# 250 mm racing quadcopter

**Who it is for**
- Club pilots who race between gates and want a built craft, less battery and transmitter.
- Sold through model dealers, who also stock the spares and want few different ones.

**Goals**
- 5,000 craft a year.
- A pilot repairs a broken corner at the field with hand tools and no soldering.
- Nose and tail can be told apart in flight.

**Size and mass**
- Motor axes 250 mm apart on the diagonal (racing class).
- At most 370 mm wide and 370 mm long over the turning propellers, measured square to the direction of flight and along it.
- At most 90 mm high on the ground, battery fitted.
- At most 500 g without battery.

**Performance and loads**
- 11.1 V supply; motors rated for 950 W in all.
- Thrust of at least 3.5 times the flying weight, in bursts of up to 4 s.
- The structure bears 9 N of lift at each motor.
- The battery stays put in a 6 g manoeuvre.
- All rotors stop on disarming or loss of the 2.4 GHz radio signal.

**Must fit**
- Three-cell packs up to 105 x 34 x 24 mm and 190 g, with an XT60 connector (60 A).
- Dealers' spare motors: four M3 holes, one opposite pair 16 mm apart, the other 19 mm.
- Standard control boards: M3 on a 30.5 mm square.

**Environment**
- Outdoors in dry weather, from grass and dusty ground, with hard landings.

**Our works**
- We are a model-aircraft maker with small lathes and moulding presses.
- The tool room can look after at most four moulds for this product.
- We have no coil winding.

---

**What the rotors must lift**

At the mass limit the craft flies at 500 + 190 = 690 g, or 6.8 N. Three and a half times that is 23.7 N, so each rotor owes 5.9 N in a burst. The structure takes the brief's 9 N a corner.

First, which way the arms point. With 250 mm between opposite axes, a plus layout with 6 inch propellers is 250 + 152 = 402 mm wide, over the 370 mm limit. Turned into an X, neighbouring axes stand 176.8 mm apart and the width falls to 329 mm. That spacing also caps the propeller: 7 inch discs (177.8 mm) would overlap, while 6 inch leaves 24.4 mm between them. For equal thrust, a 5 inch propeller of the same shape must turn 1.44 times as fast and takes about 20% more power. I choose 6 inch with three blades.

The price is torque. I buy wound stators, 22 mm across and 12 high, at 2,200 rpm/V, since we cannot wind, and turn the motor's base, cap, can and shaft ourselves. Unloaded they would run at 2,200 x 11.1 = 24,420 rpm. Wide open, these propellers would ask an estimated 29 A of a 21.5 A winding. The speed controller must therefore hold each rotor to 13,700 rpm, at about 21 A; that limit isn't in the model yet. At 4.34 mN m/A that is 0.09 N m, the motor's peak; its steady rating is 0.07 and a hover takes about 0.02. I estimate a hover at 6,850 rpm with 1.59 N a rotor. Thrust grows with speed squared, so 13,700 rpm gives some 6.4 N. Drive is direct, with no reducer.

**Keeping it under 90 mm**

From the motor's mounting face to the tip of the propeller nut is 57 mm. If the motors stood level with the top of the frame, at 42 mm, the craft would be 99 mm high. So the arms slope down from the frame to pads 23 mm above the ground, which makes 80 mm.

The battery could hang underneath, but the base plate's underside is only 8.9 mm up. A 24 mm pack and its strap would raise everything by 16 mm, to 96 mm, and land first. It goes on top, lengthwise. There it stands at blade height: its corner lies 79.9 mm from the nearest motor axis and the blade reaches 76.2, which leaves 3.7 mm. A blade that cuts a lithium pack can set it alight, and a pack strapped on by eye would touch one once it stood 4.2 mm aside. So the pack stands in a tray on the top plate, moulded in the arms' nylon: a closed wall round the largest pack's centred outline, with 0.3 mm to spare at the rim. It also holds short packs, which could slip between single posts. The pack lies with its leads toward the tail and above the wall, and they must be led down clear of the blades; a tie to hold them there has still to be added. A pack hard against it still clears the blades by 3.3 mm. The wall is 10 mm high, and 6 under the strap. Stopped at 50 times its weight, the pack presses an end wall with 93 N, some 39 MPa in bending. Sideways, where the blades are nearest, the walls are thinner and screwed down only near the middle, so their ends give more. The tray's strength and give in a hard landing have to be tested, as has the flexing of blades and arms, for an arm bent upward tips its rotor toward the pack. With its screws the tray adds 10 g. A 20 mm rubber-faced strap holds it on two rubber strips.

**Two plates and four equal arms**

A single flat X of glass fibre is the simplest frame, but one broken corner scraps the whole frame, and the motor leads lie bare. Separate arms answer the repair need. Bolted to one plate by two rows of screws 10 mm apart, an arm would load them with 9 x 83.5 / 10 = 75 N. Between two plates 30 mm apart the couple is 25 N, shared by two M2 screws at each plate, and the gap becomes the bay for the boards. Both plates are 1.6 mm FR4, cut as circuit boards.

The arm is PA6-GF30, injection moulded. At 20,000 a year a mould is clearly right, and since the arm is symmetrical about its own centre line, one mould serves all four corners. With one mould for each hand of propeller and one for the pack's tray that makes four, which is the limit. White arms at the nose and red at the tail show which way it flies.

In section the arm is two side walls, open between, with two cross ribs arched over the leads. At radius 86 it is 15.2 mm deep. Counting only 1.2 mm of each wall, to allow for the facets, 9 N x 39 mm over 92 mm³ gives 3.8 MPa, a small part of the 100 MPa or so that damp glass-filled nylon bears. Hard landings and moulding set the walls, not flight. The inside drafts at 0.7 degrees, and two slides form the outer facets. The root's cable window is open at the bottom, so an arm lifts off over its leads. Heat-set brass inserts take the frame screws, because arms will come off repeatedly. The motor pad is 4 mm thick, with radial slots that accept both the 16 and the 19 mm pitch; 7 mm washers bridge them.

**From shaft to propeller**

The motor base is turned aluminium, with a shielded ball bearing in each end of its tube. Lift pulls the shaft up, so a clip and a washer bear on the lower bearing, and that bearing bears on a shoulder. The magnets sit in a steel can pressed on an aluminium cap, and a grub screw locks the cap to the shaft.

A propeller held by a screw on the shaft would need a second fastening for the hub. A slit taper collet does both jobs with one nut: at 0.8 N m I estimate 450 N of clamp. The jaws then hold about 0.3 N m on the shaft. The hub's faces hold about 0.45 N m, falling to perhaps 0.16 as the plastic settles, against 0.09 from the motor. The two clockwise rotors have left-hand threads, so a slipping hub tightens its nut on every corner. A dimple marks the left-hand collets.

**Current, heat and leads**

A four-channel speed controller lies below a flight controller, on silicone grommets and four M3 screws at 30.5 mm. A keyed eight-wire lead joins them. Four separate controllers would mean four sets of supply leads; I keep one board. The battery leads are 4 mm thick, tied down on the base plate's tab and soldered straight to the board, so the base plate's copper carries nothing. A 1,000 microfarad capacitor across the supply is staked to the plate with resin.

With all motors at their peak, at about three quarters duty, the battery gives some 65 A, more than the XT60's 60. The flight controller eases the throttles to 60 A after 5 s. Unless the plug's maker allows those 5 s, the limit must act at once, leaving some 24 N, 3.8 times the weight. The speed controller has no heat sink. I estimate 2 W lost in a hover and 15 W at the peak, at 23 °C a watt in still air, so full throttle belongs in flight only. Held on the ground, it would head for 15 x 23 = 345 °C above the air, so the speed controller is set to ease the motors by its own temperature. The limit has to be found by test, and may cost thrust on hot days.

Each motor's three leads run inside the arm to bullet connectors near the root.

**Putting it together**

Each motor is built and screwed to its arm on the bench. The speed controller goes on the base plate, then the arms. The bullets are mated and their extensions soldered while the pads lie open. The flight controller and ties follow, then the top plate, with the tray already screwed to it from below, and the propellers go on last, after each rotor's sense of rotation is set. To change an arm, the pilot removes eight screws from the top plate and two from below, cuts the tie (two on a rear arm), parts three bullets and lifts it out.

**Check against the brief**

- Diagonal 250 mm: met. Width and length 329 mm: met. Height 80 mm: met.
- Mass: 460 g budgeted, with the pack's tray, against 500; 8% in hand on a budget isn't proof, so to be weighed.
- Supply and power: 4 x 11.1 x 21.5 = 955 W of motor rating, met. With these propellers the battery gives only about 65 x 11.1 = 720 W.
- Thrust: 4 x 6.4 = 25.6 N over 6.4 N is about 4.0; to be tested. At the steady torque rating it falls to about 3.1.
- 9 N a corner: met in flight, by the arm's 3.8 MPa against some 100, and the 25 N couple, 4 MPa in the plate's holes against over 200. The base plate has only 1.8 mm of edge outside its arm screws, and crash strength is untested; the landing loads on foot, root and plate have to be worked out before release.
- Battery at 6 g: 11.2 N against an estimated 80 N of grip; to be tested.
- Stop on disarming or lost signal: all bridges switch off; to be tested. There is no switch or fuse, so pulling the plug is the only isolation.
- Connector, motor pattern and board pattern: met, bar the plug's 5 s at 65 A. The largest pack has only 0.2 mm a side low in the tray, so the moulding's tolerance must be settled before the mould is cut. Hard against its tray, it clears the blades by only 3.3 mm, and the tray's strength and give in a hard landing are untested.
- Field repair without soldering: met, provided that spare arms come with their inserts set and spare motors with their bullets fitted; the pilot also needs new cable ties and threadlocker, and must check the rotor's sense of rotation before its propeller goes on. Nose and tail: met by colour.
- Dry outdoor use: the bearings are shielded, but the motors are open to grit and need a trial on dusty ground. The speed controller's temperature in flight is to be tested.
- Four moulds and no winding: met, with no mould to spare.
- 5,000 a year on small lathes: not shown; seven turned parts a rotor make 140,000 pieces, whose machine time must be added up.
- Few spares: one motor and one arm shape, but two arm colours and two hands of propeller, collet and nut; the dealers' view is still to be asked.

design.py (build123d, millimetres) builds the pieces and their assembly, and ends with product, the parts list, where each made piece names the folder of its shop programs. Its other words: bodies: what moves as one, the first standing still; joins: how the copies of a body hold; joints: a tree, each at 0 in the pose drawn; flexible: thin and springy; cables: drawn only; order: each copy with the way it comes from, and how far; show: about six seconds of the product at work; in_place: wound, tied or threaded where it sits; carries: the load of its use; yearly: how many are made in a year; spec: the ratings, loads, sizes and flows of such a product; drives: what moves each axis; tools: tool points with their payload; balances: it walks, flies, swims or balances. Part 1 of 2:

FILE: design.py
"""250 mm X quadcopter: four moulded arms between two glass-fibre plates, four 2212 outrunners, 6 inch three-blade propellers."""
import math
from functools import cache

from build123d import *


# ---- Frame. The white nose points to -y; the craft stands on the arms' feet.
MOTOR_R = 125
PLATE_T = 1.6
BASE_Z = 10.5  # upper face of the base plate
PLATE_GAP = 30
ROOT_Z = BASE_Z + PLATE_GAP
PAD_Z = 23
SCREW_Y = 7.5
TOP_SCREW_R = 37.5
BASE_SCREW_R = 45.5
FRAME_HOLE_D = 2.2
# Rotor: (angle of its arm, hand (+1 anticlockwise), angles of blade, bell and the nut's cross hole)
ROTORS = {"front left": (315, -1, 90, 10, 140), "front right": (225, 1, 94, 53, 67),
          "rear right": (135, -1, 120, 8, 49), "rear left": (45, 1, 55, 65, 52)}
ARM_ANGLES = [rotor[0] for rotor in ROTORS.values()]

# ---- Top plate: right half of the outline from nose to tail, (x, y, corner radius)
TOP_OUTLINE = [(12, -45.5, 2), (19, -38.5, 2), (22, -38.5, 2), (38.4, -21.8, 0.5), (29.5, -12, 8),
               (29.5, 12, 8), (38.4, 21.8, 0.5), (22, 38.5, 2), (15, 38.5, 1.5), (15, 45, 2)]
TOP_HOLE_D = 18
RAY_W, RAY_FROM, RAY_SHORT, RAY_LONG = 3, 16, 27, 34
TOP_LIP_SLOTS = [(-42.3, 11, 2), (41, 25, 2.2)]  # y, length, width
EYE_Y, EYE_D = 33.5, 3

# ---- Base plate
BASE_OUTLINE = [(12, -48.5, 3), (18.5, -41.5, 3), (27, -41.5, 1), (41.5, -27, 1),
                (41.5, 27, 1), (27, 41.5, 1), (18, 41.5, 3), (18, 66, 5)]
BASE_WAIST = 37.5
BASE_END_HOLE_Y, BASE_END_HOLE_D = 29.5, 15
BASE_SIDE_HOLE, BASE_SIDE_HOLE_D = (30, 14.3), 11
BASE_WAIST_HOLE_X, BASE_WAIST_HOLE_D = 31, 6
BASE_SLOT_W, BASE_SLOT_X, BASE_SIDE_SLOT_L, BASE_MID_SLOT_L = 4, 17, 21, 28
NOSE_SLOT_Y, NOSE_SLOT_L, NOSE_SLOT_W = -43.5, 11, 2.5

# ---- Arm: x runs outward from the craft's centre, z is the height above the floor
ARM_TOP = [(33.5, ROOT_Z), (44, ROOT_Z), (55, 37.3), (62, 34.6), (68, 32.8), (70.5, 33.6), (74, 33), (85, 29.6),
           (93, 26.2), (96.3, 26.4), (99, 25.7), (108, PAD_Z)]
ARM_FOOT = [(131, PAD_Z), (131, 15), (129.5, 7), (127, 0), (122.5, 0), (118, 7)]
ARM_BELLY = [(118, 7), (100, 10.2), (86, 14), (70, 14.8), (52, 14)]
ARM_HEEL = [(52, 14), (48.5, BASE_Z), (42, BASE_Z), (41.8, 20), (34.5, 28)]
FOOT_POINT_Y, FOOT_TAPER_Z = 11, 9
ARM_DRAFT = 0.7
UPPER_WALL = (8, 10.4)  # inner and outer face of the upper facets
LOWER_WALL = (9.4, 11.8)  # the same for the lower facets
FOLD = [(30, 17.5), (63, 33.5), (93.5, 9), (133, 20)]  # the zigzag between upper and lower facets
FOLD_H = 3.2
INNER_FOLD = [(50, 12), (63, 27), (87, 8), (116, 12.5), (133, 17)]
WALL_FACETS = [(51, 58.5, 70, 24), (74, 84.5, 95.5, 16.5)]  # shallow facets in the inner faces: from, tip, to, height of the tip
WALL_VEES = [(57.5, 63, 67.5, 26.5), (80, 85, 91, 23.5)]  # the deeper recesses in them
FACET_DEPTH, VEE_DEPTH = 0.45, 0.9
RIBS = [(72, 25.5, 15.5), (97.3, 21.5, 12.5)]  # x, crown of the cable arch, lower edge
RIB_T, ARCH_R = 2, 7
ROOT_WALL = (41.6, 43.5)
SHUT_OFF = 4  # lean of the root wall's outer face beside the cable window, where the mould's halves shut on each other
FLANGE_T = 2
WINDOW_W, WINDOW_Z = 8.8, 28.5
NOTCH_W, NOTCH_Z = 9, 32.5
BOSS_D, BOSS_H = 6.2, 7.5
HEEL_X, HEEL_Z = 49, 22.5
INSERT_D, INSERT_L, INSERT_HOLE_L = 3, 4, 5.5
HEEL_HOLE_D = 2.5
PAD_D, PAD_T, PAD_HOLE_D = 27.6, 4, 9.5
MOTOR_PITCHES = (19, 16)  # M3 motor pattern 16 x 19
PAD_SLOT_W = 3.2
WASHER_D, WASHER_BORE, WASHER_T = 7, 3.2, 0.5  # ISO 7089 M3, under the motor screws
HEAD_ROOM_D, HEAD_BOSS_D = WASHER_D + 0.2, 9.8  # the walls swell round the washers
KIDNEY_R, KIDNEY_W, KIDNEY_ARC = 7.8, 2.8, 26
WEB_X, WEB_R, WEB_T = 103.5, 7.8, 3
WEB_POCKET = [(109.8, 7.6), (113.6, 7.6), (112, 4.8)]

# ---- Motor A2212/6T: z is the height above the pad
MOTOR_D, MOTOR_H = 27.7, 27
FOOT_D, LOBE_D, RIM_Z = 24, 25.4, (3.6, 4.7)
STATOR_D, STATOR_BORE, STATOR_Z, STATOR_H = 22, 10, 6.5, 12
TUBE_D, TUBE_BORE, TUBE_TOP, SHOULDER_D = STATOR_BORE - 0.04, 6.8, 20.5, 11.2
BEARING_BORE, BEARING_D, BEARING_W = 3.175, 7.94, 3.57  # R2-5
SEAT_D = BEARING_D - 0.01  # light press fit against a shoulder
BALL_TRACK_D, BALL_D = 5.5, 1.6
BASE_VENT_R, BASE_VENT_D, BASE_VENT_W = 9.2, 6, 7
SLOTS, YOKE_D, TOOTH_W, SHOE_T, SHOE_GAP = 12, 12.6, 1.6, 0.7, 1.4
COIL_R, COIL_W, END_TURN = (6.6, 9.9), (3.1, 4.8), 1.5
CAN_BORE, CAN_Z = 25.7, (5.3, 20)
POLES, MAGNET_T, MAGNET_ARC, GLUE = 14, 1.2, 20, 0.05
SPIGOT_D, CAP_BORE = CAN_BORE + 0.04, 24  # 0.05 tight in the plated can
COMB_D, COMB_H, COMB_GAP = CAN_BORE - 2 * GLUE, 1, 4.55  # teeth on the spigot's end space the magnets, with 0.1 of play
SHIM_D, SHIM_BORE, SHIM_T = 4.6, 3.2, 0.3
END_PLAY = 0.05  # of the rotor; set by a feeler gauge while the grub screw is locked
CAP_RIM_Z, CONE_D, CONE_Z, NECK_D = 21.2, 8.8, 25.4, 7.5
VENT_R, VENT_D = 8.8, 6.3
GRUB_Z, GRUB_L = 23.6, 3
SHAFT_D, SHAFT_Z = 3.17, (-2, 38)
FLAT_X, FLAT_L = 1.3, 4
CLIP_GROOVE_D, CLIP_D, CLIP_T, CLIP_GROOVE_W = 2.3, 6, 0.6, 0.65  # DIN 6799
CLIP_Z = -END_PLAY - SHIM_T - CLIP_T
LEAD_IN = 0.3

# ---- Propeller adapter
STEM_D, STEM_PITCH, STEM_THREAD_L = 5, 0.8, 7.5  # M5, left-handed on the clockwise rotors
MARK_D = 2  # a dimple in the stem's end marks the left hand
COLLET_D, COLLET_Z, COLLET_L, TAPER_L = 6.6, 27.4, 20.6, 5.6
COLLET_BORE, COLLET_BORE_L, SLIT_W, SLIT_L = BEARING_BORE, 12, 0.5, 7
SLEEVE_D, SLEEVE_BORE, SLEEVE_Z, SLEEVE_H = 8.5, 5.2, 27.8, 7.2
SLEEVE_FLANGE_D, SLEEVE_FLANGE_T = 12, 1.5
SCAR_ROOM_D, SCAR_ROOM_H = 7, 0.7  # recess in the sleeve's seat: the propeller's gate scars, up to 0.5 high, stand free in it
HUB_Z = SLEEVE_Z + SLEEVE_H
NUT_D, NUT_H, NUT_FLANGE_T = 12.2, 15, 1.2
NUT_CONE = [(5.2, 2.1), (3.1, 12.6)]
NUT_TIP_D, NUT_BLEND_R = 1.2, 1.2
NUT_THREAD_L, NUT_DRILL_D, NUT_DRILL_L = 7.2, 4.2, 8.6
TOMMY_D, TOMMY_MOUTH_D, TOMMY_Z = 2, 2.6, 11.5

# ---- Propeller 6 x 4.2, three blades
HUB_D, HUB_H, HUB_BORE, HUB_DRAFT, BORE_DRAFT = 13.4, 7, 5.1, 1, 0.6
HUB_POCKET_R, HUB_POCKET_W, HUB_POCKET_ARC, HUB_POCKET_H = 4.6, 1.5, 70, 4.5
BLADES = 3
# radius, leading edge (y, z), trailing edge (y, z), thickness
BLADE_ROWS = [(3.2, 3.2, 5.2, -3.4, 1.6, 2.5), (9, 6.2, 6.4, -4.9, 1.4, 2.3), (16, 8.6, 7.7, -6.2, 1.5, 2),
              (22, 9.6, 8.4, -6.8, 1.8, 1.8), (29, 10, 8.8, -6.9, 2.2, 1.7), (36, 10, 8.8, -6.5, 2.6, 1.6),
              (44, 9.9, 8.4, -5.9, 3, 1.5), (52, 9.5, 7.7, -4.8, 3, 1.4), (60, 8.9, 6.7, -3.3, 2.8, 1.4),
              (66, 8.3, 5.6, -2.1, 2.6, 1.3), (70, 7.8, 4.7, -1.3, 2.3, 1.3), (73, 7.2, 3.9, -0.7, 1.9, 1.3),
              (74.8, 4.8, 2.5, -0.6, 1.2, 1.3), (76.2, 0.9, 0.9, -0.9, 0.6, 1.3)]
CAMBER, EDGE_LAND = 0.04, 0.7  # edges no thinner than the melt fills
AEROFOIL = [(0, 0), (0.04, 0.6), (0.15, 0.9), (0.35, 1), (0.6, 0.92), (0.82, 0.7), (0.95, 0.42), (1, 0)]  # share of the chord, share of the thickness
SPUR_FROM, SPUR_TO, SPUR_R = (4, 1, 5.1), (15, 1.6, 6.1), (1.7, 0.6)  # stiffening spur on each blade's root
SPUR_TIP_R = 0.55

# ---- Board stack on the 30.5 x 30.5 M3 pattern
STACK_PITCH, STACK_HOLE_D, STACK_SCREW_L = 30.5, 3.2, 25
NUT_AF, NUT_T, LOCK_NUT_T = 5.5, 2.4, 4
GROMMET_D, GROMMET_NECK_D, GROMMET_ENDS = 6, 4, (2.2, 3.2)
GROMMET_H = sum(GROMMET_ENDS) + PLATE_T
STACK_Z = BASE_Z + NUT_T
POWER_SIZE, FLIGHT_SIZE, BOARD_R = (46, 44), (42, 39), 3
POWER_Z = STACK_Z + GROMMET_ENDS[0]
FLIGHT_Z = STACK_Z + GROMMET_H + GROMMET_ENDS[1]
PHASE_PAD_X, PHASE_PAD_YS = 20.7, (2, 6, 10)
BATTERY_PAD = (7, 18.6)
PLUS_SIDE = -1  # the side, in x, of the plus pad, the red lead and the plug's square end
CAPACITOR_D, CAPACITOR_L, CAPACITOR_Y, CAPACITOR_Z = 10, 20, 24, 18.5
LEG_D, LEG_PITCH, LEG_BEND_R, LEG_PROUD = 0.6, 5, 1.2, 0.8  # bent down through the board
LEG_HOLE_D, LEG_HOLE_Y = 0.9, 20.4
BED_W, BED_Y = 8, (37.5, 43)  # the bead that stakes the can's far end to the base plate
SOCKET_INSET, LINK_WIRES, RADIO_WIRES, RADIO_SOCKET_X = 3.4, 8, 3, -9.5
SH_PITCH, SOCKET_H, SOCKET_L, SOCKET_MOUTH = 1, 2.9, 4.25, 2.575  # JST SH, side entry; the mouth lies so far before the footprint's origin
NOSE_H, NOSE_L, SH_KEY, SH_GRIP_L, SH_TIGHT = 1.7, 3, 0.35, 2, 0.04  # its plug, which holds by friction
SIGNAL_D = 0.8  # the thickest wire that an SH contact takes; the receiver's lead is thinner for it
LINK_SOCKET_Y, FLIGHT_SOCKET_Y = (SOCKET_INSET - size[1] / 2 for size in (POWER_SIZE, FLIGHT_SIZE))

# ---- Leads and fittings
PHASE_D, PHASE_PITCH = 1.9, 2
SHRINK_T, SHRINK_R, SHRINK_L = 0.4, 12.2, 5.8
BULLET_D, BULLET_X, BULLET_L = 3.9, 45, 15
BULLET_PLACES = [(-2.2, 20.3), (0, 24.2), (2.2, 20.3)]  # y, z
BATTERY_LEAD_D, LOOP_Y, LOOP_R = 4, 75.5, 11.5  # 12 AWG
TAIL_TIE_Y, TAIL_LEAD_X = 47, 7.8  # where the battery leads are tied down on the base plate's tab
PLUG_AT = (-6.5, 51, 33)
PLUG_W, PLUG_H, PLUG_L, PLUG_PITCH, PLUG_PIN_D, PLUG_KEY = 16, 8.2, 15, 7.2, 3.5, 2.6  # XT60
PLUG_GROOVES, PLUG_GROOVE_W, PLUG_GROOVE_DEPTH = (1.4, 3.4, 5.4), 1.3, 0.4  # finger grip
SHEATH_L, SHEATH_STEP = 11, 0.5
RECEIVER_AT, RECEIVER_SIZE, TAPE_T = (14.5, -28.5), (18, 11, 5), 1
TIE_W, TIE_T, TIE_HEAD = 2.5, 0.9, (4.6, 4.4, 3.8)
RIB_TIE_ANGLE, RIB_TIE_W, WALL_TIE_X = 47, 10.4, 87
BUNDLE_H = PHASE_D * (1 + math.sin(math.radians(60)))  # three leads, drawn against the first rib's arch
AERIAL_D, AERIAL_X, AERIAL_Z, AERIAL_DIP = 2.2, (77, 111), 27.5, 7
STRAP_W, STRAP_T = 20, 1.2
BUCKLE_BARS, BUCKLE_BAR_D = [(-33.2, 41.9), (-31.5, 52)], 2.6  # x, z
STRAP_ARCH = [(33.3, 43.6), (27, 49.9), (-16, 51.6)]
STRAP_FLAP = [(-18, 52.9), (20, 52.4)]
STRAP_TIP_X = 16
GRIP_X, GRIP_W, GRIP_T = 13, 6, 1  # rubber strips under the strap, on which the battery lies
TRAY_RIM, TRAY_R = (34.6, 105.6), 0.6  # the pack tray's inside at its rim, round the largest battery, and its corner radius
TRAY_WALL, TRAY_H = (1.6, 2.4), 10  # side and end walls at the rim
TRAY_GATE_W, TRAY_GATE_H = STRAP_W + 1, 6  # the side walls are lower under the strap
TRAY_SCREW = (20.5, 14)

UP = (Align.CENTER, Align.CENTER, Align.MIN)
DOWN = (Align.CENTER, Align.CENTER, Align.MAX)


def slope(degrees):
    return math.tan(math.radians(degrees))


def height_on(line, x):
    """Height of a chain of points at x."""
    (x0, z0), (x1, z1) = next(pair for pair in zip(line, line[1:]) if pair[0][0] <= x <= pair[1][0])
    return z0 + (z1 - z0) * (x - x0) / (x1 - x0)


def outline(points, plane=Plane.XY):
    """A flat face through the points of a plane."""
    return Face(Wire.make_polygon([plane.from_local_coords(point) for point in points]))


def across(points, y0, y1):
    """A side profile (x, z), drawn out from y0 to y1."""
    return Solid.extrude(outline(points, Plane.XZ.offset(-y0)), (0, y1 - y0, 0))


def along(points, x0, x1):
    """A cross section (y, z), drawn out from x0 to x1."""
    return Solid.extrude(outline(points, Plane.YZ.offset(x0)), (x1 - x0, 0, 0))


def between_walls(y):
    """The room between the arm's walls, y to each side at the top, opening downward by the draft."""
    low = y + ROOT_Z * slope(ARM_DRAFT)
    return along([(-low, 0), (low, 0), (y, ROOT_Z), (-y, ROOT_Z)], 0, 2 * MOTOR_R)


def arm_screws(radius):
    return [Rot(0, 0, angle) * Pos(radius, side * SCREW_Y) for angle in ARM_ANGLES for side in (-1, 1)]


def motor_holes():
    return [Rot(0, 0, 45 + 90 * k) * Pos(MOTOR_PITCHES[k % 2] / 2, 0) for k in range(4)]


def stack_holes():
    return [Pos(x * STACK_PITCH / 2, y * STACK_PITCH / 2) for x in (-1, 1) for y in (-1, 1)]


def tray_holes():
    return [Pos(x * TRAY_SCREW[0], y * TRAY_SCREW[1]) for x in (-1, 1) for y in (-1, 1)]


def corners(sketch, x, y):
    return sketch.vertices().filter_by(lambda v: math.hypot(abs(v.X) - x, v.Y - y) < 0.01)


# ---------------------------------------------------------------- frame
def make_top_plate():
    half = [point[:2] for point in TOP_OUTLINE]
    with BuildPart() as plate:
        with BuildSketch() as plan:
            Polygon(*half, *[(-x, y) for x, y in reversed(half)], align=None)
            for x, y, radius in TOP_OUTLINE:
                fillet(corners(plan, x, y), radius)
            Circle(TOP_HOLE_D / 2, mode=Mode.SUBTRACT)
            for start, reach in ((0, RAY_SHORT), (45, RAY_LONG)):
                with PolarLocations((RAY_FROM + reach) / 2, 4, start):
                    SlotOverall(reach - RAY_FROM, RAY_W, mode=Mode.SUBTRACT)
            for y, length, width in TOP_LIP_SLOTS:
                with Locations((0, y)):
                    SlotOverall(length, width, mode=Mode.SUBTRACT)
            with Locations((0, EYE_Y)):
                Circle(EYE_D / 2, mode=Mode.SUBTRACT)
            with Locations(*arm_screws(TOP_SCREW_R), *tray_holes()):
                Circle(FRAME_HOLE_D / 2, mode=Mode.SUBTRACT)
        extrude(amount=PLATE_T)
    return plate.part


def make_base_plate():
    half = [point[:2] for point in BASE_OUTLINE]
    nose, tail = half[:4], half[4:]
    with BuildPart() as plate:
        with BuildSketch() as plan:
            with BuildLine():
                Polyline(*[(-x, y) for x, y in reversed(nose)], *nose)
                Polyline(*tail, *[(-x, y) for x, y in reversed(tail)])
                for side in (-1, 1):
                    ThreePointArc(*[(side * x, y) for x, y in (nose[-1], (BASE_WAIST, 0), tail[0])])
            make_face()
            for x, y, radius in BASE_OUTLINE:
                fillet(corners(plan, x, y), radius)
            with GridLocations(0, 2 * BASE_END_HOLE_Y, 1, 2):
                Circle(BASE_END_HOLE_D / 2, mode=Mode.SUBTRACT)
            with GridLocations(2 * BASE_SIDE_HOLE[0], 2 * BASE_SIDE_HOLE[1], 2, 2):
                Circle(BASE_SIDE_HOLE_D / 2, mode=Mode.SUBTRACT)
            with GridLocations(2 * BASE_WAIST_HOLE_X, 0, 2, 1):
                Circle(BASE_WAIST_HOLE_D / 2, mode=Mode.SUBTRACT)
            with GridLocations(2 * BASE_SLOT_X, 0, 2, 1):
                SlotOverall(BASE_SIDE_SLOT_L, BASE_SLOT_W, rotation=90, mode=Mode.SUBTRACT)
            SlotOverall(BASE_MID_SLOT_L, BASE_SLOT_W, rotation=90, mode=Mode.SUBTRACT)
            with Locations((0, NOSE_SLOT_Y)):
                SlotOverall(NOSE_SLOT_L, NOSE_SLOT_W, mode=Mode.SUBTRACT)
            with Locations(*arm_screws(BASE_SCREW_R)):
                Circle(FRAME_HOLE_D / 2, mode=Mode.SUBTRACT)
            with Locations(*stack_holes()):  # for the board stack
                Circle(STACK_HOLE_D / 2, mode=Mode.SUBTRACT)
        extrude(amount=PLATE_T)
    return plate.part


def arm_reliefs():
    """What is open from above between the walls: the facets and vees in their inner faces, the shaft over the heel, and the root's notch."""
    lean = slope(ARM_DRAFT)

    def pocket(profile, y, z):
        return across(profile, -MOTOR_R, MOTOR_R) & along([(-y, z), (y, z), (y + lean * ROOT_Z, z + ROOT_Z), (-y - lean * ROOT_Z, z + ROOT_Z)], 0, MOTOR_R)

    vees = [pocket([(a, height_on(ARM_TOP, a) + 1), (tip, z), (b, height_on(ARM_TOP, b) + 1)], UPPER_WALL[0] + depth, z)
            for rows, depth in ((WALL_FACETS, FACET_DEPTH), (WALL_VEES, VEE_DEPTH)) for a, tip, b, z in rows]
    lintel = ROOT_WALL[1] + lean * (ROOT_Z + 1 - WINDOW_Z)
    foot = lintel + slope(SHUT_OFF) * (WINDOW_Z - HEEL_Z)
    shaft = pocket([(lintel, WINDOW_Z), (foot, HEEL_Z), (HEEL_X, HEEL_Z), (HEEL_X + 1, ROOT_Z + 1), (ROOT_WALL[1], ROOT_Z + 1)], UPPER_WALL[0] + VEE_DEPTH / 2, HEEL_Z)
    notch = along([(-NOTCH_W / 2, ROOT_Z), (-0.7, NOTCH_Z), (0.7, NOTCH_Z), (NOTCH_W / 2, ROOT_Z), (0, ROOT_Z + 1)], 0, ROOT_WALL[1] + 1)
    return [*vees, shaft, notch]


def screw_slots(width):
    """Four radial slots about the motor's axis, which take either pitch."""
    with BuildSketch(mode=Mode.PRIVATE) as slots:
        with Locations((MOTOR_R, 0)), PolarLocations(sum(MOTOR_PITCHES) / 4, 4, 45):
            SlotCenterToCenter((MOTOR_PITCHES[0] - MOTOR_PITCHES[1]) / 2, width)
    return slots.sketch


def head_rooms():
    """Room under the pad for the motor screws' heads and washers."""
    under = PAD_Z - PAD_T
    return extrude(Pos(0, 0, under) * screw_slots(HEAD_ROOM_D), amount=-under, taper=-ARM_DRAFT, mode=Mode.PRIVATE)


@cache
def make_arm():
    lean, rooms, slots = slope(ARM_DRAFT), head_rooms(), screw_slots(PAD_SLOT_W)
    with BuildSketch(Plane.XZ) as side_view:
        with BuildLine():
            Polyline(*ARM_HEEL, *ARM_TOP, *ARM_FOOT)
            Spline(*ARM_BELLY)
        make_face()
    with BuildPart() as envelope:
        extrude(side_view.sketch, amount=LOWER_WALL[1], both=True)
    with BuildPart() as arm:
        add(envelope.part)
        # the upper facets are set back from the lower ones along a bevelled zigzag
        for side in (-1, 1):
            for start, end in zip(FOLD, FOLD[1:]):
                ends = [outline([(side * UPPER_WALL[1], z), (side * (2 * LOWER_WALL[1] - UPPER_WALL[1]), z - 2 * FOLD_H),
                                 (side * (2 * LOWER_WALL[1] - UPPER_WALL[1]), z + ROOT_Z), (side * UPPER_WALL[1], z + ROOT_Z)], Plane.YZ.offset(x)) for x, z in (start, end)]
                add(Solid.extrude(ends[0], ends[1].center() - ends[0].center()), mode=Mode.SUBTRACT)
            # the foot thins toward its point
            add(along([(side * FOOT_POINT_Y, 0), (side * (LOWER_WALL[1] + 1), 0), (side * LOWER_WALL[1], FOOT_TAPER_Z)], ARM_BELLY[1][0], 2 * MOTOR_R), mode=Mode.SUBTRACT)
        # bosses round the motor screws blend the walls into the pad
        with Locations((MOTOR_R, 0, PAD_Z)), PolarLocations(MOTOR_PITCHES[0] / 2, 4, 45):
            bosses = Cylinder(HEAD_BOSS_D / 2, PAD_Z - FOOT_TAPER_Z, align=DOWN, mode=Mode.PRIVATE)
        add(envelope.part & bosses)
        # open between the walls, wider behind the lower facets
        add(between_walls(UPPER_WALL[0]), mode=Mode.SUBTRACT)
        lower = [(INNER_FOLD[0][0] - 0.5, 0), *INNER_FOLD, (INNER_FOLD[-1][0], 0)]
        add(between_walls(LOWER_WALL[0]) & across(lower, -MOTOR_R, MOTOR_R), mode=Mode.SUBTRACT)
        add(rooms, mode=Mode.SUBTRACT)
        # cross ribs with their cable arches
        inside = UPPER_WALL[1] - 0.2
        for x, crown, low in RIBS:
            thin = RIB_T / 2 - lean * (height_on(ARM_TOP, x) - low)
            rib = across([(x - thin, low), (x + thin, low), *[(x + s * RIB_T / 2, height_on(ARM_TOP, x + s * RIB_T / 2)) for s in (1, -1)]], -inside, inside)
            with BuildSketch(Plane.YZ.offset(x), mode=Mode.PRIVATE) as arch:
                with BuildLine():
                    bow = CenterArc((0, crown - ARCH_R), ARCH_R, 5, 170)
                    Polyline(bow @ 1, (-ARCH_R - 1, crown - 2.6 * ARCH_R), (ARCH_R + 1, crown - 2.6 * ARCH_R), bow @ 0)
                make_face()
            add(rib - extrude(arch.sketch, amount=RIB_T, both=True, mode=Mode.PRIVATE))
        # root: cross wall on two heel blocks, cable window, top flange with two bosses
        back = ROOT_WALL[0] + lean * PLATE_GAP
        root = across([(back, BASE_Z), (HEEL_X - 0.5, BASE_Z), (HEEL_X, HEEL_Z), ARM_TOP[1], ARM_TOP[0],
                       (ARM_TOP[0][0] + lean * FLANGE_T, ROOT_Z - FLANGE_T), (ROOT_WALL[0], ROOT_Z - FLANGE_T)], -inside, inside)
        narrow = WINDOW_W / 2 - lean * (WINDOW_Z - BASE_Z)
        add(root - along([(-WINDOW_W / 2, BASE_Z), (WINDOW_W / 2, BASE_Z), (narrow, WINDOW_Z), (-narrow, WINDOW_Z)], 0, MOTOR_R))
        with Locations(*[(TOP_SCREW_R, side * SCREW_Y, ROOT_Z) for side in (-1, 1)]):
            boss = Cone(BOSS_D / 2 - lean * BOSS_H, BOSS_D / 2, BOSS_H, align=DOWN, mode=Mode.PRIVATE)
        add(boss & across(ARM_HEEL + ARM_TOP, -inside, inside))
        add(arm_reliefs(), mode=Mode.SUBTRACT)
        # motor pad and the web that leads into it
        with BuildSketch(Plane.XY.offset(PAD_Z - WEB_T)):
            with Locations((WEB_X + 1, 0)):
                Rectangle(MOTOR_R - WEB_X - 1, 2 * inside, align=(Align.MIN, Align.CENTER))
            with Locations((WEB_X, 0)):
                Circle(WEB_R, mode=Mode.SUBTRACT)
            for side in (-1, 1):
                add(outline([(x, side * y) for x, y in WEB_POCKET][::-side]), mode=Mode.SUBTRACT)
        extrude(amount=WEB_T)
        with Locations((MOTOR_R, 0, PAD_Z)):
            Cone(PAD_D / 2 - lean * PAD_T, PAD_D / 2, PAD_T, align=DOWN)
        with BuildSketch(Plane((MOTOR_R, 0, PAD_Z))):
            Circle(PAD_HOLE_D / 2)
            add(Pos(-MOTOR_R, 0) * slots)
            for k in range(4):
                SlotArc(Edge.make_circle(KIDNEY_R, start_angle=90 * k - KIDNEY_ARC / 2, end_angle=90 * k + KIDNEY_ARC / 2), KIDNEY_W)
        extrude(amount=-PAD_Z / 2, taper=-ARM_DRAFT, mode=Mode.SUBTRACT)
        # seats of the four heat-set inserts
        for side in (-1, 1):
            with Locations((TOP_SCREW_R, side * SCREW_Y, ROOT_Z)):
                Cylinder(INSERT_D / 2, INSERT_HOLE_L, align=DOWN, mode=Mode.SUBTRACT)
            with Locations((BASE_SCREW_R, side * SCREW_Y, BASE_Z)):
                Cylinder(INSERT_D / 2, INSERT_HOLE_L, align=UP, mode=Mode.SUBTRACT)
                Cone(HEEL_HOLE_D / 2 + lean * (HEEL_Z - BASE_Z), HEEL_HOLE_D / 2, HEEL_Z - BASE_Z, align=UP, mode=Mode.SUBTRACT)
    return arm.part


def make_pack_tray():
    """A closed wall that keeps the battery clear of the blades, with four bosses for inserts in its foot."""
    lean, gate = slope(ARM_DRAFT), TRAY_GATE_W / 2
    with BuildPart() as tray:
        with BuildSketch(Plane.XY.offset(TRAY_H)):
            RectangleRounded(TRAY_RIM[0] + 2 * TRAY_WALL[0], TRAY_RIM[1] + 2 * TRAY_WALL[1], TRAY_WALL[1])
        extrude(amount=-TRAY_H, taper=-ARM_DRAFT)
        with Locations(*tray_holes()):
            Cone(BOSS_D / 2, BOSS_D / 2 - lean * BOSS_H, BOSS_H, align=UP)
        with BuildSketch(Plane.XY.offset(TRAY_H)):
            RectangleRounded(*TRAY_RIM, TRAY_R)
        extrude(amount=-TRAY_H, taper=ARM_DRAFT, mode=Mode.SUBTRACT)
        add(along([(-gate, TRAY_GATE_H), (gate, TRAY_GATE_H), (gate + lean * TRAY_H, TRAY_GATE_H + TRAY_H), (-gate - lean * TRAY_H, TRAY_GATE_H + TRAY_H)],
                  -MOTOR_R, MOTOR_R), mode=Mode.SUBTRACT)
        with Locations(*tray_holes()):
            Cylinder(INSERT_D / 2, INSERT_HOLE_L, align=UP, mode=Mode.SUBTRACT)
    return tray.part


# ---------------------------------------------------------------- motor
def motor_base_profile():
    """(radius, z) from the lower bearing seat round the outside to the upper one."""
    seat, tube = SEAT_D / 2, TUBE_D / 2
    return [(seat + LEAD_IN, 0), (FOOT_D / 2, 0), (LOBE_D / 2, RIM_Z[0]), (MOTOR_D / 2, RIM_Z[0]), (MOTOR_D / 2, RIM_Z[1]),
            (SHOULDER_D / 2, RIM_Z[1]), (SHOULDER_D / 2, STATOR_Z), (tube, STATOR_Z),
            (tube, TUBE_TOP - LEAD_IN), (tube - LEAD_IN, TUBE_TOP), (seat + LEAD_IN, TUBE_TOP), (seat, TUBE_TOP - LEAD_IN), (seat, TUBE_TOP - BEARING_W),
            (TUBE_BORE / 2, TUBE_TOP - BEARING_W), (TUBE_BORE / 2, BEARING_W), (seat, BEARING_W), (seat, LEAD_IN)]


def make_motor_base():
    with BuildPart() as base:
        with BuildSketch(Plane.XZ):
            Polygon(*motor_base_profile(), align=None)
        revolve()
        with BuildSketch():  # vents between the four lobes; the leads leave by one
            with PolarLocations(BASE_VENT_R + MOTOR_D / 4, 4):
                SlotCenterToCenter(MOTOR_D / 2, BASE_VENT_W)
        extrude(amount=RIM_Z[0], mode=Mode.SUBTRACT)
        with PolarLocations(BASE_VENT_R, 4):
            Cylinder(BASE_VENT_D / 2, STATOR_Z, align=UP, mode=Mode.SUBTRACT)
        with Locations(*motor_holes()):  # M3
            Cylinder(1.5, STATOR_Z, align=UP, mode=Mode.SUBTRACT)
    return base.part


def make_stator_core():
    # the stack of coated laminations as one block
    with BuildPart() as core:
        with BuildSketch():
            Circle(STATOR_D / 2)
            Circle(STATOR_D / 2 - SHOE_T, mode=Mode.SUBTRACT)
            with PolarLocations(STATOR_D / 2, SLOTS, 180 / SLOTS):
                Rectangle(4 * SHOE_T, SHOE_GAP, mode=Mode.SUBTRACT)
            with PolarLocations(0, SLOTS):
                Rectangle(STATOR_D / 2 - SHOE_T / 2, TOOTH_W, align=(Align.MIN, Align.CENTER))
            Circle(YOKE_D / 2)
            Circle(STATOR_BORE / 2, mode=Mode.SUBTRACT)
        extrude(amount=STATOR_H)
    return core.part


def make_winding():
    with BuildPart() as coil:
        for radius, width in zip(COIL_R, COIL_W):
            with BuildSketch(Plane.YZ.offset(radius)):
                with Locations((0, STATOR_H / 2)):
                    RectangleRounded(width, STATOR_H + 2 * END_TURN, 0.45 * width)
        loft()
        with Locations((0, 0, STATOR_H / 2)):
            Box(2 * STATOR_D, TOOTH_W, STATOR_H, mode=Mode.SUBTRACT)
    with BuildPart() as winding:
        with PolarLocations(0, SLOTS):
            add(coil.part)
        with Locations((0, 0, -END_TURN / 2)):  # the strands that link the coils
            Cylinder(COIL_R[0] + 1, END_TURN / 2)
            Cylinder(COIL_R[0] + 0.3, END_TURN / 2, mode=Mode.SUBTRACT)
        with Locations((-BASE_VENT_R, 0, -END_TURN / 2)):  # the three insulated tails, to which the leads are soldered, as one post
            Cylinder(BASE_VENT_D / 2 - 0.3, STATOR_Z - END_TURN, align=DOWN)
    return winding.part


def make_inner_ring():
    with BuildPart() as ring:
        Cylinder(SHIM_D / 2, BEARING_W, align=UP)
        Cylinder(BEARING_BORE / 2, BEARING_W, align=UP, mode=Mode.SUBTRACT)
        with Locations((0, 0, BEARING_W / 2)):
            Torus(BALL_TRACK_D / 2, BALL_D / 2 + 0.02, mode=Mode.SUBTRACT)
    return ring.part


def make_outer_ring():
    # with its shields, which lie a little below the faces, and its balls as one ring
    with BuildPart() as ring:
        Cylinder(BEARING_D / 2, BEARING_W, align=UP)
        Cylinder(SHIM_D / 2 + 0.02, BEARING_W, align=UP, mode=Mode.SUBTRACT)
        with Locations((0, 0, 0), (0, 0, BEARING_W)):
            Cylinder(TUBE_BORE / 2, 0.5, mode=Mode.SUBTRACT)
        with Locations((0, 0, BEARING_W / 2)):
            Torus(BALL_TRACK_D / 2, BALL_D / 2)
    return ring.part


def bell_cap_profile():
    """(radius, z) from the neck round the outside to the inner face."""
    spigot, low, inner = SPIGOT_D / 2, STATOR_Z + STATOR_H, TUBE_TOP + SHIM_T
    return [(BEARING_BORE / 2, MOTOR_H), (NECK_D / 2 - LEAD_IN, MOTOR_H), (NECK_D / 2, MOTOR_H - LEAD_IN), (NECK_D / 2, CONE_Z), (CONE_D / 2, CONE_Z),
            (MOTOR_D / 2, CAP_RIM_Z), (MOTOR_D / 2, CAN_Z[1]), (spigot, CAN_Z[1]), (spigot, low + LEAD_IN), (COMB_D / 2, low),
            (COMB_D / 2, low - COMB_H), (CAP_BORE / 2, low - COMB_H), (CAP_BORE / 2, inner), (BEARING_BORE / 2 + LEAD_IN, inner), (BEARING_BORE / 2, inner + LEAD_IN)]


def make_bell_cap():
    with BuildPart() as cap:
        with BuildSketch(Plane.XZ):
            Polygon(*bell_cap_profile(), align=None)
        revolve()
        with Locations((0, 0, MOTOR_H)), PolarLocations(VENT_R, 4):
            Cylinder(VENT_D / 2, MOTOR_H, align=DOWN, mode=Mode.SUBTRACT)
        with Locations((0, 0, STATOR_Z + STATOR_H)), PolarLocations(CAP_BORE / 2, POLES):  # a seat for each magnet's end
            Box(2 * MAGNET_T, COMB_GAP, COMB_H, align=DOWN, mode=Mode.SUBTRACT)
        with BuildSketch(Plane.YZ):  # M3 for the grub screw, reached over a vent
            with Locations((0, GRUB_Z)):
                Circle(1.5)
        extrude(amount=VENT_R, mode=Mode.SUBTRACT)
    return cap.part


def make_rotor_can():
    with BuildPart() as can:
        Cylinder(MOTOR_D / 2, CAN_Z[1] - CAN_Z[0], align=UP)
        Cylinder(CAN_BORE / 2, CAN_Z[1] - CAN_Z[0], align=UP, mode=Mode.SUBTRACT)
        chamfer(can.faces().sort_by(Axis.Z)[-1].inner_wires()[0].edges(), LEAD_IN)
    return can.part


def make_magnet():
    with BuildPart() as magnet:
        with BuildSketch(Plane.XZ):
            with Locations((CAN_BORE / 2 - GLUE, 0)):
                Rectangle(MAGNET_T, STATOR_H, align=(Align.MAX, Align.MIN))
        revolve(revolution_arc=MAGNET_ARC)
    return magnet.part


def make_shaft():
    with BuildPart() as shaft:
        with Locations((0, 0, SHAFT_Z[0])):
            Cylinder(SHAFT_D / 2, SHAFT_Z[1] - SHAFT_Z[0], align=UP)
        chamfer(shaft.edges().filter_by(GeomType.CIRCLE), LEAD_IN)
        with BuildSketch(Plane.XZ):
            with Locations((CLIP_GROOVE_D / 2, CLIP_Z)):
                Rectangle(SHAFT_D, CLIP_GROOVE_W, align=Align.MIN)
        revolve(mode=Mode.SUBTRACT)
        with Locations((FLAT_X, 0, GRUB_Z)):
            Box(SHAFT_D, SHAFT_D, FLAT_L, align=(Align.MIN, Align.CENTER, Align.CENTER), mode=Mode.SUBTRACT)
    return shaft.part


# ---------------------------------------------------------------- propeller and its adapter
def collet_radius(z):
    return (COLLET_D - (COLLET_D - STEM_D) * z / TAPER_L) / 2


def make_collet():
    point = COLLET_BORE / 2 / slope(59)
    with BuildPart() as collet:
        with BuildSketch(Plane.XZ):
            Polygon((COLLET_BORE / 2 + LEAD_IN, 0), (COLLET_D / 2, 0), (STEM_D / 2, TAPER_L), (STEM_D / 2, COLLET_L - 0.6), (STEM_D / 2 - 0.6, COLLET_L),
                    (0, COLLET_L), (0, COLLET_BORE_L + point), (COLLET_BORE / 2, COLLET_BORE_L), (COLLET_BORE / 2, LEAD_IN), align=None)
        revolve()
        with PolarLocations(0, 2, angular_range=180):
            Box(2 * COLLET_D, SLIT_W, SLIT_L, align=UP, mode=Mode.SUBTRACT)
    return collet.part


def make_left_collet():
    with BuildPart() as collet:
        add(make_collet())
        with Locations((0, 0, COLLET_L)):
            Cone(0, MARK_D / 2, MARK_D / 2, align=DOWN, mode=Mode.SUBTRACT)
    return collet.part


def sleeve_taper():
    """The seat for the collet's cone, (radius, z) at both ends."""
    lift = SLEEVE_Z - COLLET_Z
    return [(collet_radius(lift), 0), (SLEEVE_BORE / 2, TAPER_L * (COLLET_D - SLEEVE_BORE) / (COLLET_D - STEM_D) - lift)]


def make_sleeve():
    under = SLEEVE_H - SLEEVE_FLANGE_T
    with BuildPart() as sleeve:
        with BuildSketch(Plane.XZ):
            Polygon((SLEEVE_D / 2 - LEAD_IN, 0), (SLEEVE_D / 2, LEAD_IN), (SLEEVE_D / 2, under), (SLEEVE_FLANGE_D / 2, under), (SLEEVE_FLANGE_D / 2, SLEEVE_H),
                    (SLEEVE_BORE / 2, SLEEVE_H), *reversed(sleeve_taper()), align=None)
        revolve()
        with Locations((0, 0, SLEEVE_H)):
            Cylinder(SCAR_ROOM_D / 2, SCAR_ROOM_H, align=DOWN, mode=Mode.SUBTRACT)
    return sleeve.part


def bullet_nut_profile():
    """(radius, z) from the flange up to the tip, and the point halfway round the nose."""
    radius, z = NUT_CONE[1]
    nose = (NUT_TIP_D / 2 + 0.67 * (radius - NUT_TIP_D / 2), z + 0.69 * (NUT_H - z))
    return [(NUT_D / 2, 0), (NUT_D / 2, NUT_FLANGE_T), *NUT_CONE, (NUT_TIP_D / 2, NUT_H)], nose


def tommy_mouth():
    """The nut's radius at its cross hole."""
    return height_on([(z, radius) for radius, z in NUT_CONE], TOMMY_Z)


def make_bullet_nut():
    (*flank, tip), nose = bullet_nut_profile()
    with BuildPart() as nut:
        with BuildSketch(Plane.XZ):
            with BuildLine():
                Polyline(tip, (0, NUT_H), (0, NUT_DRILL_L + NUT_DRILL_D / 2 / slope(59)), (NUT_DRILL_D / 2, NUT_DRILL_L), (NUT_DRILL_D / 2, NUT_THREAD_L),
                         (STEM_D / 2, NUT_THREAD_L), (STEM_D / 2, 0), *flank[:2])
                RadiusArc(flank[1], flank[2], NUT_BLEND_R)
                Line(*flank[2:])
                ThreePointArc(flank[-1], nose, tip)
            make_face()
        revolve()
        with Locations((0, 0, TOMMY_Z)):
            Cylinder(TOMMY_D / 2, NUT_D, rotation=(0, 90, 0), mode=Mode.SUBTRACT)
        for side in (-1, 1):
            with Locations(Plane((side * (tommy_mouth() - TOMMY_MOUTH_D / 2), 0, TOMMY_Z), z_dir=(side, 0, 0))):
                Cone(0, TOMMY_MOUTH_D, TOMMY_MOUTH_D, align=UP, mode=Mode.SUBTRACT)
    return nut.part


def make_left_nut():
    # only the hand of its thread differs
    return make_bullet_nut()


def blade_line(row, hand, side):
    """Points from leading to trailing edge on a blade's upper face (side 1), lower face (-1) or camber line (0)."""
    radius, y0, z0, y1, z1, thick = row
    return [Vector(radius, hand * (y0 + (y1 - y0) * s),
                   z0 + (z1 - z0) * s + CAMBER * (y0 - y1) * 4 * s * (1 - s) + side * (EDGE_LAND + (thick - EDGE_LAND) * full) / 2)
            for s, full in AEROFOIL]


def blade_curve(points):
    return Edge.make_spline(points, parameters=[0, 0.09, 0.21, 0.39, 0.59, 0.79, 0.92, 1])


def blade_section(row):
    upper, lower = blade_line(row, 1, 1), blade_line(row, 1, -1)
    return Face(Wire([blade_curve(upper), Edge.make_line(upper[-1], lower[-1]), blade_curve(lower), Edge.make_line(lower[0], upper[0])]))


@cache
def make_ccw_propeller():
    with BuildPart() as blade:
        loft([blade_section(row) for row in BLADE_ROWS])
        spur = Vector(SPUR_TO) - Vector(SPUR_FROM)
        with Locations(Plane(SPUR_FROM, z_dir=spur)):
            spike = Cone(*SPUR_R, spur.length, align=UP, mode=Mode.PRIVATE)
        add(spike.solid().fillet(SPUR_TIP_R, [min(spike.edges().filter_by(GeomType.CIRCLE), key=lambda edge: edge.radius)]))
    with BuildPart() as propeller:
        Cone(HUB_D / 2, HUB_D / 2 - HUB_H * slope(HUB_DRAFT), HUB_H, align=UP)
        with PolarLocations(0, BLADES):
            add(blade.part)
        Cone(HUB_BORE / 2, HUB_BORE / 2 + HUB_H * slope(BORE_DRAFT), HUB_H, align=UP, mode=Mode.SUBTRACT)  # for an M5 stem
        with BuildSketch():
            for k in range(BLADES):
                middle = 360 * (k + 0.5) / BLADES
                SlotArc(Edge.make_circle(HUB_POCKET_R, start_angle=middle - HUB_POCKET_ARC / 2, end_angle=middle + HUB_POCKET_ARC / 2), HUB_POCKET_W)
        extrude(amount=HUB_POCKET_H, taper=HUB_DRAFT, mode=Mode.SUBTRACT)
    return propeller.part


def make_cw_propeller():
    with BuildPart() as propeller:
        add(make_ccw_propeller())
        mirror(about=Plane.XZ, mode=Mode.REPLACE)
    return propeller.part


# ---------------------------------------------------------------- boards
def leg_holes():
    """The capacitor's plus leg, then its minus leg."""
    return [(side * LEG_PITCH / 2, LEG_HOLE_Y) for side in (PLUS_SIDE, -PLUS_SIDE)]


def stack_board(size):
    with BuildPart() as board:
        with BuildSketch():
            RectangleRounded(*size, BOARD_R)
            with Locations(*stack_holes()):
                Circle(GROMMET_NECK_D / 2, mode=Mode.SUBTRACT)
        extrude(amount=PLATE_T)
    return board.part


def make_speed_controller():
    with BuildPart() as board:
        add(stack_board(POWER_SIZE))
        with Locations(*leg_holes()):
            Cylinder(LEG_HOLE_D / 2, PLATE_T, align=UP, mode=Mode.SUBTRACT)
    return board.part


def make_flight_controller():
    return stack_board(FLIGHT_SIZE)


# ---------------------------------------------------------------- bought parts
def cap_screw(d, length, head_d, key):
    with BuildPart() as screw:
        Cylinder(head_d / 2, d, align=UP)
        chamfer(screw.edges().sort_by(Axis.Z)[-1], d / 10)
        Cylinder(d / 2, length, align=DOWN)
        chamfer(screw.edges().sort_by(Axis.Z)[0], 0.12 * d)
        with BuildSketch(Plane.XY.offset(d)):
            RegularPolygon(key / 2, 6, major_radius=False)
        extrude(amount=-0.55 * d, mode=Mode.SUBTRACT)
    return screw.part


def make_frame_screw():
    return cap_screw(2, 6, 3.8, 1.5)


def make_motor_screw():
    return cap_screw(3, 8, 5.5, 2.5)


def make_motor_washer():
    with BuildPart() as washer:
        Cylinder(WASHER_D / 2, WASHER_T, align=UP)
        Cylinder(WASHER_BORE / 2, WASHER_T, align=UP, mode=Mode.SUBTRACT)
    return washer.part


def make_stack_screw():
    with BuildPart() as screw:
        Cylinder(2.8, 2.4, align=UP)
        fillet(screw.edges().sort_by(Axis.Z)[-1], 1.1)
        Cylinder(1.5, STACK_SCREW_L, align=DOWN)
        with Locations((0, 0, 2.4)), PolarLocations(0, 2, angular_range=180):
            Box(3, 0.7, 1.5, align=DOWN, mode=Mode.SUBTRACT)
    return screw.part


def make_grub_screw():
    with BuildPart() as screw:
        Cylinder(1.5, GRUB_L, align=DOWN)
        chamfer(screw.edges().sort_by(Axis.Z)[0], 0.36)
        with BuildSketch():
            RegularPolygon(0.75, 6, major_radius=False)
        extrude(amount=-1.2, mode=Mode.SUBTRACT)
    return screw.part


def hexagon_nut(height):
    with BuildPart() as nut:
        with BuildSketch():
            RegularPolygon(NUT_AF / 2, 6, major_radius=False)
        extrude(amount=NUT_T)
        if height > NUT_T:  # the collar that holds the nylon ring
            Cylinder(2.6, height, align=UP)
        Cylinder(1.5, height, align=UP, mode=Mode.SUBTRACT)
    return nut.part


def make_stack_nut():
    return hexagon_nut(NUT_T)


def make_lock_nut():
    return hexagon_nut(LOCK_NUT_T)


def make_insert():
    # drawn at its core: the knurl, which melts 0.2 into the seat's wall, is left off
    with BuildPart() as insert:
        Cylinder(INSERT_D / 2, INSERT_L, align=DOWN)
        Cylinder(1, INSERT_L, align=DOWN, mode=Mode.SUBTRACT)
    return insert.part


def make_shim():
    with BuildPart() as shim:
        Cylinder(SHIM_D / 2, SHIM_T, align=UP)
        Cylinder(SHIM_BORE / 2, SHIM_T, align=UP, mode=Mode.SUBTRACT)
    return shim.part


def make_clip():
    with BuildPart() as clip:
        with BuildSketch():
            Circle(CLIP_D / 2)
            Circle(CLIP_GROOVE_D / 2, mode=Mode.SUBTRACT)
            Polygon((0, -0.97), (1, -0.97), (CLIP_D / 2, -1.5), (CLIP_D / 2, 1.5), (1, 0.97), (0, 0.97), align=None, mode=Mode.SUBTRACT)
        extrude(amount=CLIP_T)
    return clip.part


def make_grommet():
    with BuildPart() as grommet:
        Cylinder(GROMMET_D / 2, GROMMET_H, align=UP)
        chamfer(grommet.edges().filter_by(GeomType.CIRCLE), 0.5)
        with BuildSketch(Plane.XZ):
            with Locations((GROMMET_NECK_D / 2, GROMMET_ENDS[0])):
                Rectangle(GROMMET_D, PLATE_T, align=Align.MIN)
        revolve(mode=Mode.SUBTRACT)
        Cylinder(1.525, GROMMET_H, align=UP, mode=Mode.SUBTRACT)
    return grommet.part


def make_capacitor():
    with BuildPart() as capacitor:
        Cylinder(CAPACITOR_D / 2, CAPACITOR_L, align=UP)
        fillet(capacitor.edges().filter_by(GeomType.CIRCLE), 0.7)
        reach, drop = CAPACITOR_Y - LEG_HOLE_Y, CAPACITOR_Z - POWER_Z + LEG_PROUD
        for x, _ in leg_holes():
            with BuildLine() as leg:
                FilletPolyline((x, 0, 0), (x, 0, -reach), (x, drop, -reach), radius=LEG_BEND_R)
            with BuildSketch(Plane((x, 0, 0))):
                Circle(LEG_D / 2)
            sweep(path=leg.line)
    return capacitor.part

def make_capacitor_bed():
    rise = CAPACITOR_Z - BASE_Z
    with BuildPart() as bed:
        with BuildSketch(Plane.XZ):
            Rectangle(BED_W, rise - CAPACITOR_D / 4, align=(Align.CENTER, Align.MIN))
            with Locations((0, rise)):
                Circle(CAPACITOR_D / 2, mode=Mode.SUBTRACT)
        extrude(amount=BED_Y[0] - BED_Y[1])
    return bed.part


def sh_section(ways, tight=0.0):
    """The nose of an SH plug, seen along y: a rib under each side keys it."""
    w, low, high = ((ways + 1) * SH_PITCH + tight) / 2, (SOCKET_H - NOSE_H) / 2, (SOCKET_H + NOSE_H) / 2
    half = [(w - 2 * SH_KEY, low), (w - 2 * SH_KEY, low - SH_KEY), (w, low - SH_KEY), (w, high)]
    return outline([*half, *[(-x, z) for x, z in reversed(half)]], Plane.XZ)


def sh_socket(ways):
    # its origin lies on the board, under the mouth; contacts and solder tabs are left off
    with BuildPart() as socket:
        Box((ways + 2) * SH_PITCH, SOCKET_L, SOCKET_H, align=(Align.CENTER, Align.MIN, Align.MIN))
        extrude(sh_section(ways), amount=NOSE_L, dir=(0, 1, 0), mode=Mode.SUBTRACT)
    return socket.part


def sh_plug(ways):
    with BuildPart() as plug:
        extrude(sh_section(ways, SH_TIGHT), amount=NOSE_L, dir=(0, 1, 0))
        chamfer(plug.faces().sort_by(Axis.Y)[-1].edges().group_by(Axis.Z)[-1], LEAD_IN)
        with Locations((0, 0, SOCKET_H / 2)):
            Box((ways + 2) * SH_PITCH, SH_GRIP_L, SOCKET_H - 0.2, align=(Align.CENTER, Align.MAX, Align.CENTER))
        with BuildSketch(Plane.XZ):
            with Locations((0, SOCKET_H / 2)), GridLocations(SH_PITCH, 0, ways, 1):
                Circle(SIGNAL_D / 2 + 0.02)
        extrude(amount=SH_GRIP_L, mode=Mode.SUBTRACT)
    return plug.part


def make_link_socket():
    return sh_socket(LINK_WIRES)


def make_link_plug():
    return sh_plug(LINK_WIRES)


def make_radio_socket():
    return sh_socket(RADIO_WIRES)


def make_radio_plug():
    return sh_plug(RADIO_WIRES)


def plug_section(margin=0.0):
    """The keyed outline of an XT60: the square end is plus, the end with two corners cut off is minus."""
    w, h = PLUG_W / 2 + margin, PLUG_H / 2 + margin
    return outline([(PLUS_SIDE * x, PLUS_SIDE * y) for x, y in ((-w, PLUG_KEY - h), (PLUG_KEY - w, -h), (w, -h), (w, h), (PLUG_KEY - w, h), (-w, h - PLUG_KEY))])


def make_battery_plug():
    with BuildPart() as plug:
        extrude(plug_section(), amount=PLUG_L, dir=(0, 0, 1))
        fillet(plug.edges().filter_by(Axis.Z), 1)
        for z in PLUG_GROOVES:
            extrude((plug_section(1) - plug_section(-PLUG_GROOVE_DEPTH)).moved(Pos(0, 0, z)), amount=PLUG_GROOVE_W, dir=(0, 0, 1), mode=Mode.SUBTRACT)
        extrude(plug_section(-0.9).moved(Pos(0, 0, PLUG_L)), amount=PLUG_L / 2, dir=(0, 0, -1), mode=Mode.SUBTRACT)
        with GridLocations(PLUG_PITCH, 0, 2, 1):
            Cylinder(PLUG_PIN_D / 2, PLUG_L - 1, align=UP)
            Cylinder(BATTERY_LEAD_D / 2 + 0.1, 4, align=DOWN)  # solder cups
    return plug.part


def make_plug_sheath():
    with BuildPart() as sheath:
        with BuildSketch() as section:
            add(plug_section(-SHEATH_STEP))
            fillet(section.vertices(), 1.5)
            with GridLocations(PLUG_PITCH, 0, 2, 1):
                Circle(BATTERY_LEAD_D / 2 + 0.15, mode=Mode.SUBTRACT)
        extrude(amount=-SHEATH_L)
    return sheath.part


def make_bullet_connector():
    with BuildPart() as connector:
        Cylinder(BULLET_D / 2, BULLET_L, align=UP)
        chamfer(connector.edges().filter_by(GeomType.CIRCLE), 0.9)
    return connector.part


def make_lead_sleeve():
    with BuildPart() as sleeve:
        with BuildSketch(Plane.YZ):
            SlotCenterToCenter(2 * PHASE_PITCH, PHASE_PITCH + 2 * SHRINK_T)
            SlotCenterToCenter(2 * PHASE_PITCH, PHASE_PITCH, mode=Mode.SUBTRACT)
        extrude(amount=-SHRINK_L)
    return sleeve.part


def make_receiver():
    with BuildPart() as receiver:
        Box(*RECEIVER_SIZE, align=UP)
        fillet(receiver.edges().filter_by(Axis.X), 1.2)
    return receiver.part


def make_aerial():
    with BuildPart() as aerial:
        Cylinder(AERIAL_D / 2, AERIAL_X[1] - AERIAL_X[0], align=UP)
        fillet(aerial.edges().sort_by(Axis.Z)[-1], 0.7)
    return aerial.part


def make_foam_tape():
    with BuildPart() as tape:
        Box(RECEIVER_SIZE[0] - 4, RECEIVER_SIZE[1] - 3, TAPE_T, align=UP)
    return tape.part


def make_grip_strip():
    with BuildPart() as strip:
        Box(GRIP_W, STRAP_W, GRIP_T, align=UP)
    return strip.part


def cable_tie(loop, radius, head):
    """A tie drawn tight round the outline loop, in the XZ plane, with its head at a place on it."""
    with BuildPart() as tie:
        with BuildSketch(Plane.XZ) as band:
            Polygon(*loop, align=None)
            fillet(band.vertices(), radius)
            offset(amount=TIE_T)
        extrude(amount=TIE_W / 2, both=True)
        with Locations(Plane.XZ * head):
            block = Box(TIE_HEAD[2], TIE_HEAD[1], TIE_HEAD[0], mode=Mode.PRIVATE)
        add(block.solid().fillet(0.8, block.edges()))
        with BuildSketch(Plane.XZ) as eye:
            Polygon(*loop, align=None)
            fillet(eye.vertices(), radius)
        extrude(amount=TIE_HEAD[0], both=True, mode=Mode.SUBTRACT)
    return tie.part


def make_rib_tie():
    x, crown, _ = RIBS[0]
    top, half = height_on(ARM_TOP, x - RIB_T / 2), RIB_TIE_W / 2
    return cable_tie([(-half, crown - BUNDLE_H), (half, crown - BUNDLE_H), (half, crown - 1), (half - 1.6, top), (1.6 - half, top), (-half, crown - 1)], 1.6, Pos(-half - 0.6, top - 2.6) * Rot(0, 0, -12))


def make_wall_tie():
    top, low = height_on(ARM_TOP, WALL_TIE_X - TIE_W / 2) + 0.05, 13.2
    inner, outer = UPPER_WALL
    aerial = AERIAL_Z - (WALL_TIE_X - AERIAL_X[0]) * slope(AERIAL_DIP)
    return cable_tie([(inner, low), (outer + 1.1, low), (outer + AERIAL_D + 0.1, aerial + 0.7), (outer + 0.6, top), (inner, top)], 0.9, Pos(inner - 1.9, low + 4))


def make_tail_tie():
    """Round the base plate's tab and both battery leads, which it presses on the plate."""
    edge, top = BASE_OUTLINE[-1][0] + 0.3, BASE_Z + BATTERY_LEAD_D
    half = [(edge, BASE_Z - PLATE_T), (edge, BASE_Z + 0.1), (TAIL_LEAD_X + 0.4, top)]
    return cable_tie([*half, *[(-x, z) for x, z in reversed(half)]], 0.3, Pos(0, top + TIE_HEAD[1] / 2))


def webbing(start, way, points):
    """The strap's side view along arcs that run on from each other through the points."""
    faces, start, way = [], Vector(start), Vector(way)
    for point in points:
        arc = Edge.make_tangent_arc(start, way, point)
        sides = [[arc @ t + (arc % t).cross(Vector(0, 0, side * STRAP_T / 2)) for t in (0, 0.5, 1)] for side in (1, -1)]
        faces.append(Face(Wire([Edge.make_three_point_arc(*sides[0]), Edge.make_line(sides[0][2], sides[1][2]),
                                Edge.make_three_point_arc(*reversed(sides[1])), Edge.make_line(sides[1][0], sides[0][0])])))
        start, way = arc @ 1, arc % 1
    return faces


def make_strap():
    """Sewn to the buckle's lower bar, led under the top plate and over the battery's place, and folded back round the upper bar."""
    (x0, z0), (x1, z1) = BUCKLE_BARS
    wrap, edge, under = BUCKLE_BAR_D / 2 + STRAP_T / 2 + 0.1, TOP_OUTLINE[4][0], ROOT_Z - STRAP_T / 2
    with BuildPart() as flap:
        with BuildSketch(Plane.XZ):
            add(webbing((x1, z1 + wrap), (1, -0.2), STRAP_FLAP))
        extrude(amount=STRAP_W, both=True)
        with BuildSketch():
            with Locations((STRAP_TIP_X, 0)):
                RectangleRounded(3 * STRAP_W, STRAP_W, 0.35 * STRAP_W, align=(Align.MAX, Align.CENTER))
        extrude(amount=2 * ROOT_Z, mode=Mode.INTERSECT)
    with BuildPart() as strap:
        with BuildSketch(Plane.XZ):
            add(webbing((edge, under), (1, 0), [*STRAP_ARCH, (x1, z1 - wrap)]))
            with Locations((x0, under)):
                Rectangle(edge - x0, STRAP_T, align=(Align.MIN, Align.CENTER))
            with Locations(*BUCKLE_BARS):
                Circle(wrap + STRAP_T / 2 + 0.15)
        extrude(amount=STRAP_W / 2, both=True)
        add(flap.part)
        with Locations((x0, 0, z0), (x1, 0, z1)):
            Cylinder(BUCKLE_BAR_D / 2, STRAP_W, rotation=(90, 0, 0), mode=Mode.SUBTRACT)
    return strap.part


def make_buckle():
    span = math.dist(*BUCKLE_BARS)
    with BuildPart() as buckle:
        with BuildSketch(Plane.XZ.offset(-STRAP_W / 2 - 0.3), Plane.XZ.offset(STRAP_W / 2 + 2.5)):
            with Locations((span / 2, 0)):
                SlotCenterToCenter(span, BUCKLE_BAR_D + 1)
        extrude(amount=-2.2)
        with Locations((0, 0, 0), (span, 0, 0)):
            Cylinder(BUCKLE_BAR_D / 2 - 0.02, STRAP_W + 2, rotation=(90, 0, 0))
    return buckle.part


# ---------------------------------------------------------------- places
ARMS = [Rot(0, 0, angle) for angle in ARM_ANGLES]
PADS = [arm * Pos(MOTOR_R, 0, PAD_Z) for arm in ARMS]
PROPELLERS, BELLS, NUTS = ([Pos(pad.position) * Rot(0, 0, rotor[k]) for pad, rotor in zip(PADS, ROTORS.values())] for k in (2, 3, 4))
FLIP = Rot(180, 0, 0)
PLUG = Pos(PLUG_AT) * Rot(90, 0, 0)
BUCKLE_LEAN = math.degrees(math.atan2(BUCKLE_BARS[1][1] - BUCKLE_BARS[0][1], BUCKLE_BARS[1][0] - BUCKLE_BARS[0][0]))
AERIAL_SIDES = (-1, 1)
AERIALS = [arm * Pos(AERIAL_X[0], side * (UPPER_WALL[1] + AERIAL_D / 2), AERIAL_Z) * Rot(0, 90 + AERIAL_DIP, 0) for arm, side in zip(ARMS[2:], AERIAL_SIDES)]
LINK_SOCKETS = [Pos(0, y - SOCKET_MOUTH, z + PLATE_T) for y, z in ((LINK_SOCKET_Y, POWER_Z), (FLIGHT_SOCKET_Y, FLIGHT_Z))]
RADIO_SOCKET = Pos(RADIO_SOCKET_X, 0) * LINK_SOCKETS[1]
LEAD_Z = PAD_Z + PHASE_PITCH / 2 + SHRINK_T

if __name__ == "__main__":
    arm, insert, frame_screw, motor_screw = make_arm(), make_insert(), make_frame_screw(), make_motor_screw()
